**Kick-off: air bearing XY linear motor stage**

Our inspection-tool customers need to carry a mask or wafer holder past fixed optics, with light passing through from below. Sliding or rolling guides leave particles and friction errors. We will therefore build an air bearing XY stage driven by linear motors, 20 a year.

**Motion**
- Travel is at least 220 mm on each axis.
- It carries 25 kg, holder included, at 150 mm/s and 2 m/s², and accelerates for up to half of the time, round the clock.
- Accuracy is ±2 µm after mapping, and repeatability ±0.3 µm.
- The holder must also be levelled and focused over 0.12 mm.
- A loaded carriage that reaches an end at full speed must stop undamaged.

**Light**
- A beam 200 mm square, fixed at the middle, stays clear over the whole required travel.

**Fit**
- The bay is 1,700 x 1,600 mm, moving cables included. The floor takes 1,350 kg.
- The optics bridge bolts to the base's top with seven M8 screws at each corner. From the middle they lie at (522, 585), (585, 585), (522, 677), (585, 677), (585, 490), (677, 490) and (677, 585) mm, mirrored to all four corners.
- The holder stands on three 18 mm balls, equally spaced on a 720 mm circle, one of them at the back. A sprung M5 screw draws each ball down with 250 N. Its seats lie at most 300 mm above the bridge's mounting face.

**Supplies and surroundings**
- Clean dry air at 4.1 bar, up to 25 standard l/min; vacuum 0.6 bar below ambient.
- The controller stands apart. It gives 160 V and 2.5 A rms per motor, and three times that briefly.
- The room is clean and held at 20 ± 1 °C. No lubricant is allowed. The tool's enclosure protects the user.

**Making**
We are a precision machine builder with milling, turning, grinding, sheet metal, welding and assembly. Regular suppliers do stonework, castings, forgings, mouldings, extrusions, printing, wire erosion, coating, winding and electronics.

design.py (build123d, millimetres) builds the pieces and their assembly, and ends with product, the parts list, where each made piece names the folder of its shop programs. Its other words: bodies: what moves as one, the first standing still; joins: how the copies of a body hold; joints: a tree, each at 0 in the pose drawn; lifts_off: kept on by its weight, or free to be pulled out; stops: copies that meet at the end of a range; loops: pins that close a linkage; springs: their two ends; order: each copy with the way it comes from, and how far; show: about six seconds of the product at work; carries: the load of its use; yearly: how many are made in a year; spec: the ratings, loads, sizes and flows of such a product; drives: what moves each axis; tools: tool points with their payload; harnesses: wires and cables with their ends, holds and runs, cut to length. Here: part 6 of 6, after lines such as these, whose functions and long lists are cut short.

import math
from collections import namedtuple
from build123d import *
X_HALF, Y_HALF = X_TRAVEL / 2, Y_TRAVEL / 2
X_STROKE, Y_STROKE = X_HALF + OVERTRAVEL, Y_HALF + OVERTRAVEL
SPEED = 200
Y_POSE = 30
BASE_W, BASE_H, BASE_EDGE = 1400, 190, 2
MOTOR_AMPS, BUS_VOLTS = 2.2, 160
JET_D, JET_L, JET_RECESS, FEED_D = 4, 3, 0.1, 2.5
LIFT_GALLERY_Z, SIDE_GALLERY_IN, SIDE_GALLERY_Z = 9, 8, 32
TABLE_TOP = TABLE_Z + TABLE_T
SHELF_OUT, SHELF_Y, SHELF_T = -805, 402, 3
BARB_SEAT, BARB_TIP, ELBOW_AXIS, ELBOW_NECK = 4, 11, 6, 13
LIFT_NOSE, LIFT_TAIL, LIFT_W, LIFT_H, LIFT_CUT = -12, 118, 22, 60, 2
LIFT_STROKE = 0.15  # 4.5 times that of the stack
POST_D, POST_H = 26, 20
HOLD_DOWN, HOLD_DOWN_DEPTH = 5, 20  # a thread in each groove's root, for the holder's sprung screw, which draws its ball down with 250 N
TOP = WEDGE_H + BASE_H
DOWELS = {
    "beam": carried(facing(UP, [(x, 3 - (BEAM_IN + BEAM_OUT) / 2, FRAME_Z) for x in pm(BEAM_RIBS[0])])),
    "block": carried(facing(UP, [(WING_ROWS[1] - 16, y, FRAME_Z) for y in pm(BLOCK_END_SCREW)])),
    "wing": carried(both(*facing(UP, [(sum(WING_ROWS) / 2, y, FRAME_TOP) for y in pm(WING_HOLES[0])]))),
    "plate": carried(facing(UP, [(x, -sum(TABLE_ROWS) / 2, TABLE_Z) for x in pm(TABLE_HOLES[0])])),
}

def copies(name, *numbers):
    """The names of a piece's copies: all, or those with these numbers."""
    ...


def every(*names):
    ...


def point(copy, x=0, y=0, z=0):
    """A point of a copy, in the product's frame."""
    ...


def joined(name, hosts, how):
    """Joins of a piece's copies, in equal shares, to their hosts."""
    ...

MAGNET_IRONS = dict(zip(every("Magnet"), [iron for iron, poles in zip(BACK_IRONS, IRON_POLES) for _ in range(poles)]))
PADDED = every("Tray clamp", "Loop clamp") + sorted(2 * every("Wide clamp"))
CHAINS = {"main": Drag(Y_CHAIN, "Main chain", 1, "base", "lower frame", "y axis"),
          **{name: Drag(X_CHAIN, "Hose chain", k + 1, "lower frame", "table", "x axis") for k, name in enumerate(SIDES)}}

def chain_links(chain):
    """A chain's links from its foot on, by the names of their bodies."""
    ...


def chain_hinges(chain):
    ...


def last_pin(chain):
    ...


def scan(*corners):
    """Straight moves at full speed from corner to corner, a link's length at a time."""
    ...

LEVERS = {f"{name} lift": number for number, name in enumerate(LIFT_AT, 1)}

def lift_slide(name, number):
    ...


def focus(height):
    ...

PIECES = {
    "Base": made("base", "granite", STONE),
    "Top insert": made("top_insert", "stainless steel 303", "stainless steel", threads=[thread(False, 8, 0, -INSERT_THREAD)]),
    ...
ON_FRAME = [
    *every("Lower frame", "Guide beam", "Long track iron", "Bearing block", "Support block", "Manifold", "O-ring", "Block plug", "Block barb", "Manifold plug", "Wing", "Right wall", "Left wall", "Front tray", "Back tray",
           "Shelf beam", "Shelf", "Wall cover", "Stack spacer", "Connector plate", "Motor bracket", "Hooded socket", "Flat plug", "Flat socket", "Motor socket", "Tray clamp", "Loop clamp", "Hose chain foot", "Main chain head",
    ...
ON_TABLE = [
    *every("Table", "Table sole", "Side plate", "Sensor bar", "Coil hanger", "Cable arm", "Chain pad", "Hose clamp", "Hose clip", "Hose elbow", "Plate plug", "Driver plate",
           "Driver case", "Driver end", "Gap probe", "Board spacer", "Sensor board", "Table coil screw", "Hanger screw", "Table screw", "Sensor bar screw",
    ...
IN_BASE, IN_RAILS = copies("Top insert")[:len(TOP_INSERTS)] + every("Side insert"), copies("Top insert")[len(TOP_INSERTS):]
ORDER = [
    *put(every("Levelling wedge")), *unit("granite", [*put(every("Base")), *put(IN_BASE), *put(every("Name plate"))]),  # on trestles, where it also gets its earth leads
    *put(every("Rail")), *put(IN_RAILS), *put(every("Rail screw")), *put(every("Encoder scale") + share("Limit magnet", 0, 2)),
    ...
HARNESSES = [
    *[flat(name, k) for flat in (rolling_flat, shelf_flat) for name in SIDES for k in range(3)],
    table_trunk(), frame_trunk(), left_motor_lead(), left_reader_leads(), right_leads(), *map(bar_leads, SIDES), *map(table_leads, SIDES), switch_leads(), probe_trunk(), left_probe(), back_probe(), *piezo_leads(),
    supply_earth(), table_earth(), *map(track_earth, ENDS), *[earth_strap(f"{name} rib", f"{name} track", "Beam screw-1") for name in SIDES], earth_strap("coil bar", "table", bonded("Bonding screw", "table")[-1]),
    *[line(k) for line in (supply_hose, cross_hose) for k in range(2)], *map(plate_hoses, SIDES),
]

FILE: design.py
product = {
    "name": "Open-frame XY air bearing stage",
    "yearly": 20,
    "pieces": PIECES,
    "bodies": {"base": ["Base-1"], "lower frame": ON_FRAME, "table": ON_TABLE, **{name: [f"Lift post-{number}", f"Piezo tip-{number}"] for name, number in LEVERS.items()},
               **{body: [link] for chain in CHAINS for body, link in chain_links(chain).items()}},
    "joins": [
        *[["Base-1", wedge, "rests"] for wedge in every("Levelling wedge")],
        *[[copy, "Base-1", "glue"] for copy in IN_BASE + every("Name plate")],
        *[[copy, f"Rail-{k // 2 + 1}", "glue"] for k, copy in enumerate(IN_RAILS)],
        *[[magnet, iron, "glue"] for magnet, iron in MAGNET_IRONS.items()],
        *joined("Coil", every("Coil board"), "solder"),
        *[[potting, copy, how] for name in ("Coil", "Coil board") for copy, potting, how in joined(name, every("Coil potting"), "overmould")],  # cast in epoxy under vacuum
        *[join for name in ("Coil potting", "Root pin") for join in joined(name, every("Coil bar"), "glue")],
        *joined("Clamp pad", PADDED, "glue"),
        *[join for name, host in zip(DOWELS, ("Guide beam", "Bearing block", "Lower frame", "Side plate")) for join in joined(f"{name.title()} dowel", copies(host, 1), "press")],
        *joined("Bracket nut", every("Front tray", "Back tray"), "press"),
        *joined("Clamp nut", every("Front tray", "Back tray", "Shelf", "Shelf", "Cable arm"), "press"),
        *joined("Bridge nut", every("Gutter"), "press"),
        *joined("Stack nut", every("Shelf"), "press"),
        *joined("Chain nut", every("Gutter", "Shelf"), "press"),
        *[join for name in ("Restrictor", "Guide restrictor", "Gallery plug", "Guide plug") for join in joined(name, every("Bearing block", "Support block", "Side plate"), "glue")],
        *joined("Fin plug", every("Bearing block"), "glue"),
        *joined("Block plug", every("Bearing block", "Support block"), "glue"),  # all plugs are screwed in with anaerobic thread sealant
        *joined("Plate plug", every("Side plate"), "glue"),
        *joined("Manifold plug", copies("Manifold", 1, 2, 2), "glue"),
        *[join for name in ("Thrust screw", "Preload screw") for join in joined(name, every("Lift body"), "glue")],  # screwed in, set and locked with compound
        *joined("Lift post", every("Lift body"), "glue"),
        *joined("Table sole", every("Table"), "glue"),
        *joined("Frame sole", every("Lower frame"), "glue"),
        *joined("Encoder scale", every("Rail"), "glue"),
        *joined("Long encoder scale", every("Lower frame"), "glue"),
        *joined("Limit magnet", every("Rail", "Lower frame", "Lower frame"), "glue"),
        *joined("Stone sensor", every("Base"), "glue"),
        *joined("Temperature sensor", every("Lower frame"), "glue"),
    ],
    # Only weight and vacuum hold the carriages down on the granite
    "joints": [
        {"name": "y axis", "type": "slide", "on": "base", "moves": "lower frame", "at": [0, Y_POSE, TOP + SIDE_GALLERY_Z], "axis": [0, 1, 0], "range": [-Y_STROKE - Y_POSE, Y_STROKE - Y_POSE], "lifts_off": True},
        {"name": "x axis", "type": "slide", "on": "lower frame", "moves": "table", "at": [0, Y_POSE, TOP + SIDE_GALLERY_Z], "axis": [1, 0, 0], "range": [-X_STROKE, X_STROKE], "lifts_off": True},
        *[lift_slide(name, number) for name, number in LEVERS.items()],
        *[hinge for chain in CHAINS for hinge in chain_hinges(chain)],
    ],
    "springs": [{"copy": f"Preload spring-{number}", "from": ["table", point(f"Preload spring-{number}")], "to": ["table", point(f"Preload washer-{number}")]} for number in LEVERS.values()],
    "loops": [last_pin(chain) for chain in CHAINS],
    "stops": [
        {"joint": "y axis", "at": -Y_STROKE - Y_POSE, "between": ["Bearing block-1", "Absorber rod-1"]},
        {"joint": "y axis", "at": Y_STROKE - Y_POSE, "between": ["Bearing block-1", "Absorber rod-2"]},
        {"joint": "x axis", "at": X_STROKE, "between": ["Table-1", "Absorber rod-5"]},
        {"joint": "x axis", "at": -X_STROKE, "between": ["Table-1", "Absorber rod-7"]},
    ],
    "drives": [
        {"joint": "y axis", "by": ["Magnet-13", "Coil-5"], "rated": 245, "peak": 735, "speed": SPEED, "brake": False},
        {"joint": "x axis", "by": ["Magnet-118", "Coil-23"], "rated": 245, "peak": 735, "speed": SPEED, "brake": False},
        # A stack bears 1450 N for good and blocks at 1850 N, of which the spring takes 530; the lever divides the rest by 4.5
        *[{"joint": name, "by": [f"Piezo stack-{number}", f"Piezo tip-{number}"], "rated": 204, "peak": 290, "speed": 2, "brake": False} for name, number in LEVERS.items()],
    ],
    "tools": [{"on": "Table-1", "at": [0, Y_POSE, TOP + TABLE_TOP + LIFT_H + POST_H], "payload_kg": 30}],  # the holder rests on the three lift posts
    "carries": [{"on": every("Lift post"), "newtons": 295}],
    "harnesses": HARNESSES,
    "order": ORDER,  # the setting of the guides, tracks and read heads has no steps of its own
    "show": [focus(LIFT_STROKE), *scan((0, 0), (-X_HALF, -Y_HALF - Y_POSE), (X_HALF, -Y_HALF - Y_POSE), (X_HALF, Y_HALF - Y_POSE), (-X_HALF, Y_HALF - Y_POSE), (0, 0)), focus(0)],
    "spec": {
        "grams": 1105000,
        "size": [BASE_W / 2 - SHELF_OUT, BASE_W, None],
        "bar": 4.1, "volts": BUS_VOLTS, "watts": 250, "range_c": [19, 21],
        "mates": [["Table-1", "M6"], ["Lift post-1", f"M{HOLD_DOWN}"], ["Top insert-1", "M8"], ["Side insert-1", "M10"]],
        "flows": [
            {"of": "air", "bar": 4.1, "in": point("Inlet fitting-1", z=10), "out": point("Hose barb-1", z=BARB_SEAT), "bore": 2},
            {"of": "air", "bar": 4.1, "in": point("Hose barb-7", z=BARB_SEAT), "out": point("Restrictor-7", z=-JET_L - 1), "bore": 2},
            {"of": "air", "bar": 4.1, "in": point("Block barb-1", z=BARB_SEAT), "out": point("Hose barb-3", z=BARB_SEAT), "bore": 2},
            {"of": "air", "bar": 4.1, "in": point("Hose elbow-1", ELBOW_NECK, 0, ELBOW_AXIS), "out": point("Restrictor-13", z=-JET_L - 1), "bore": 2},
        ],
    },
}
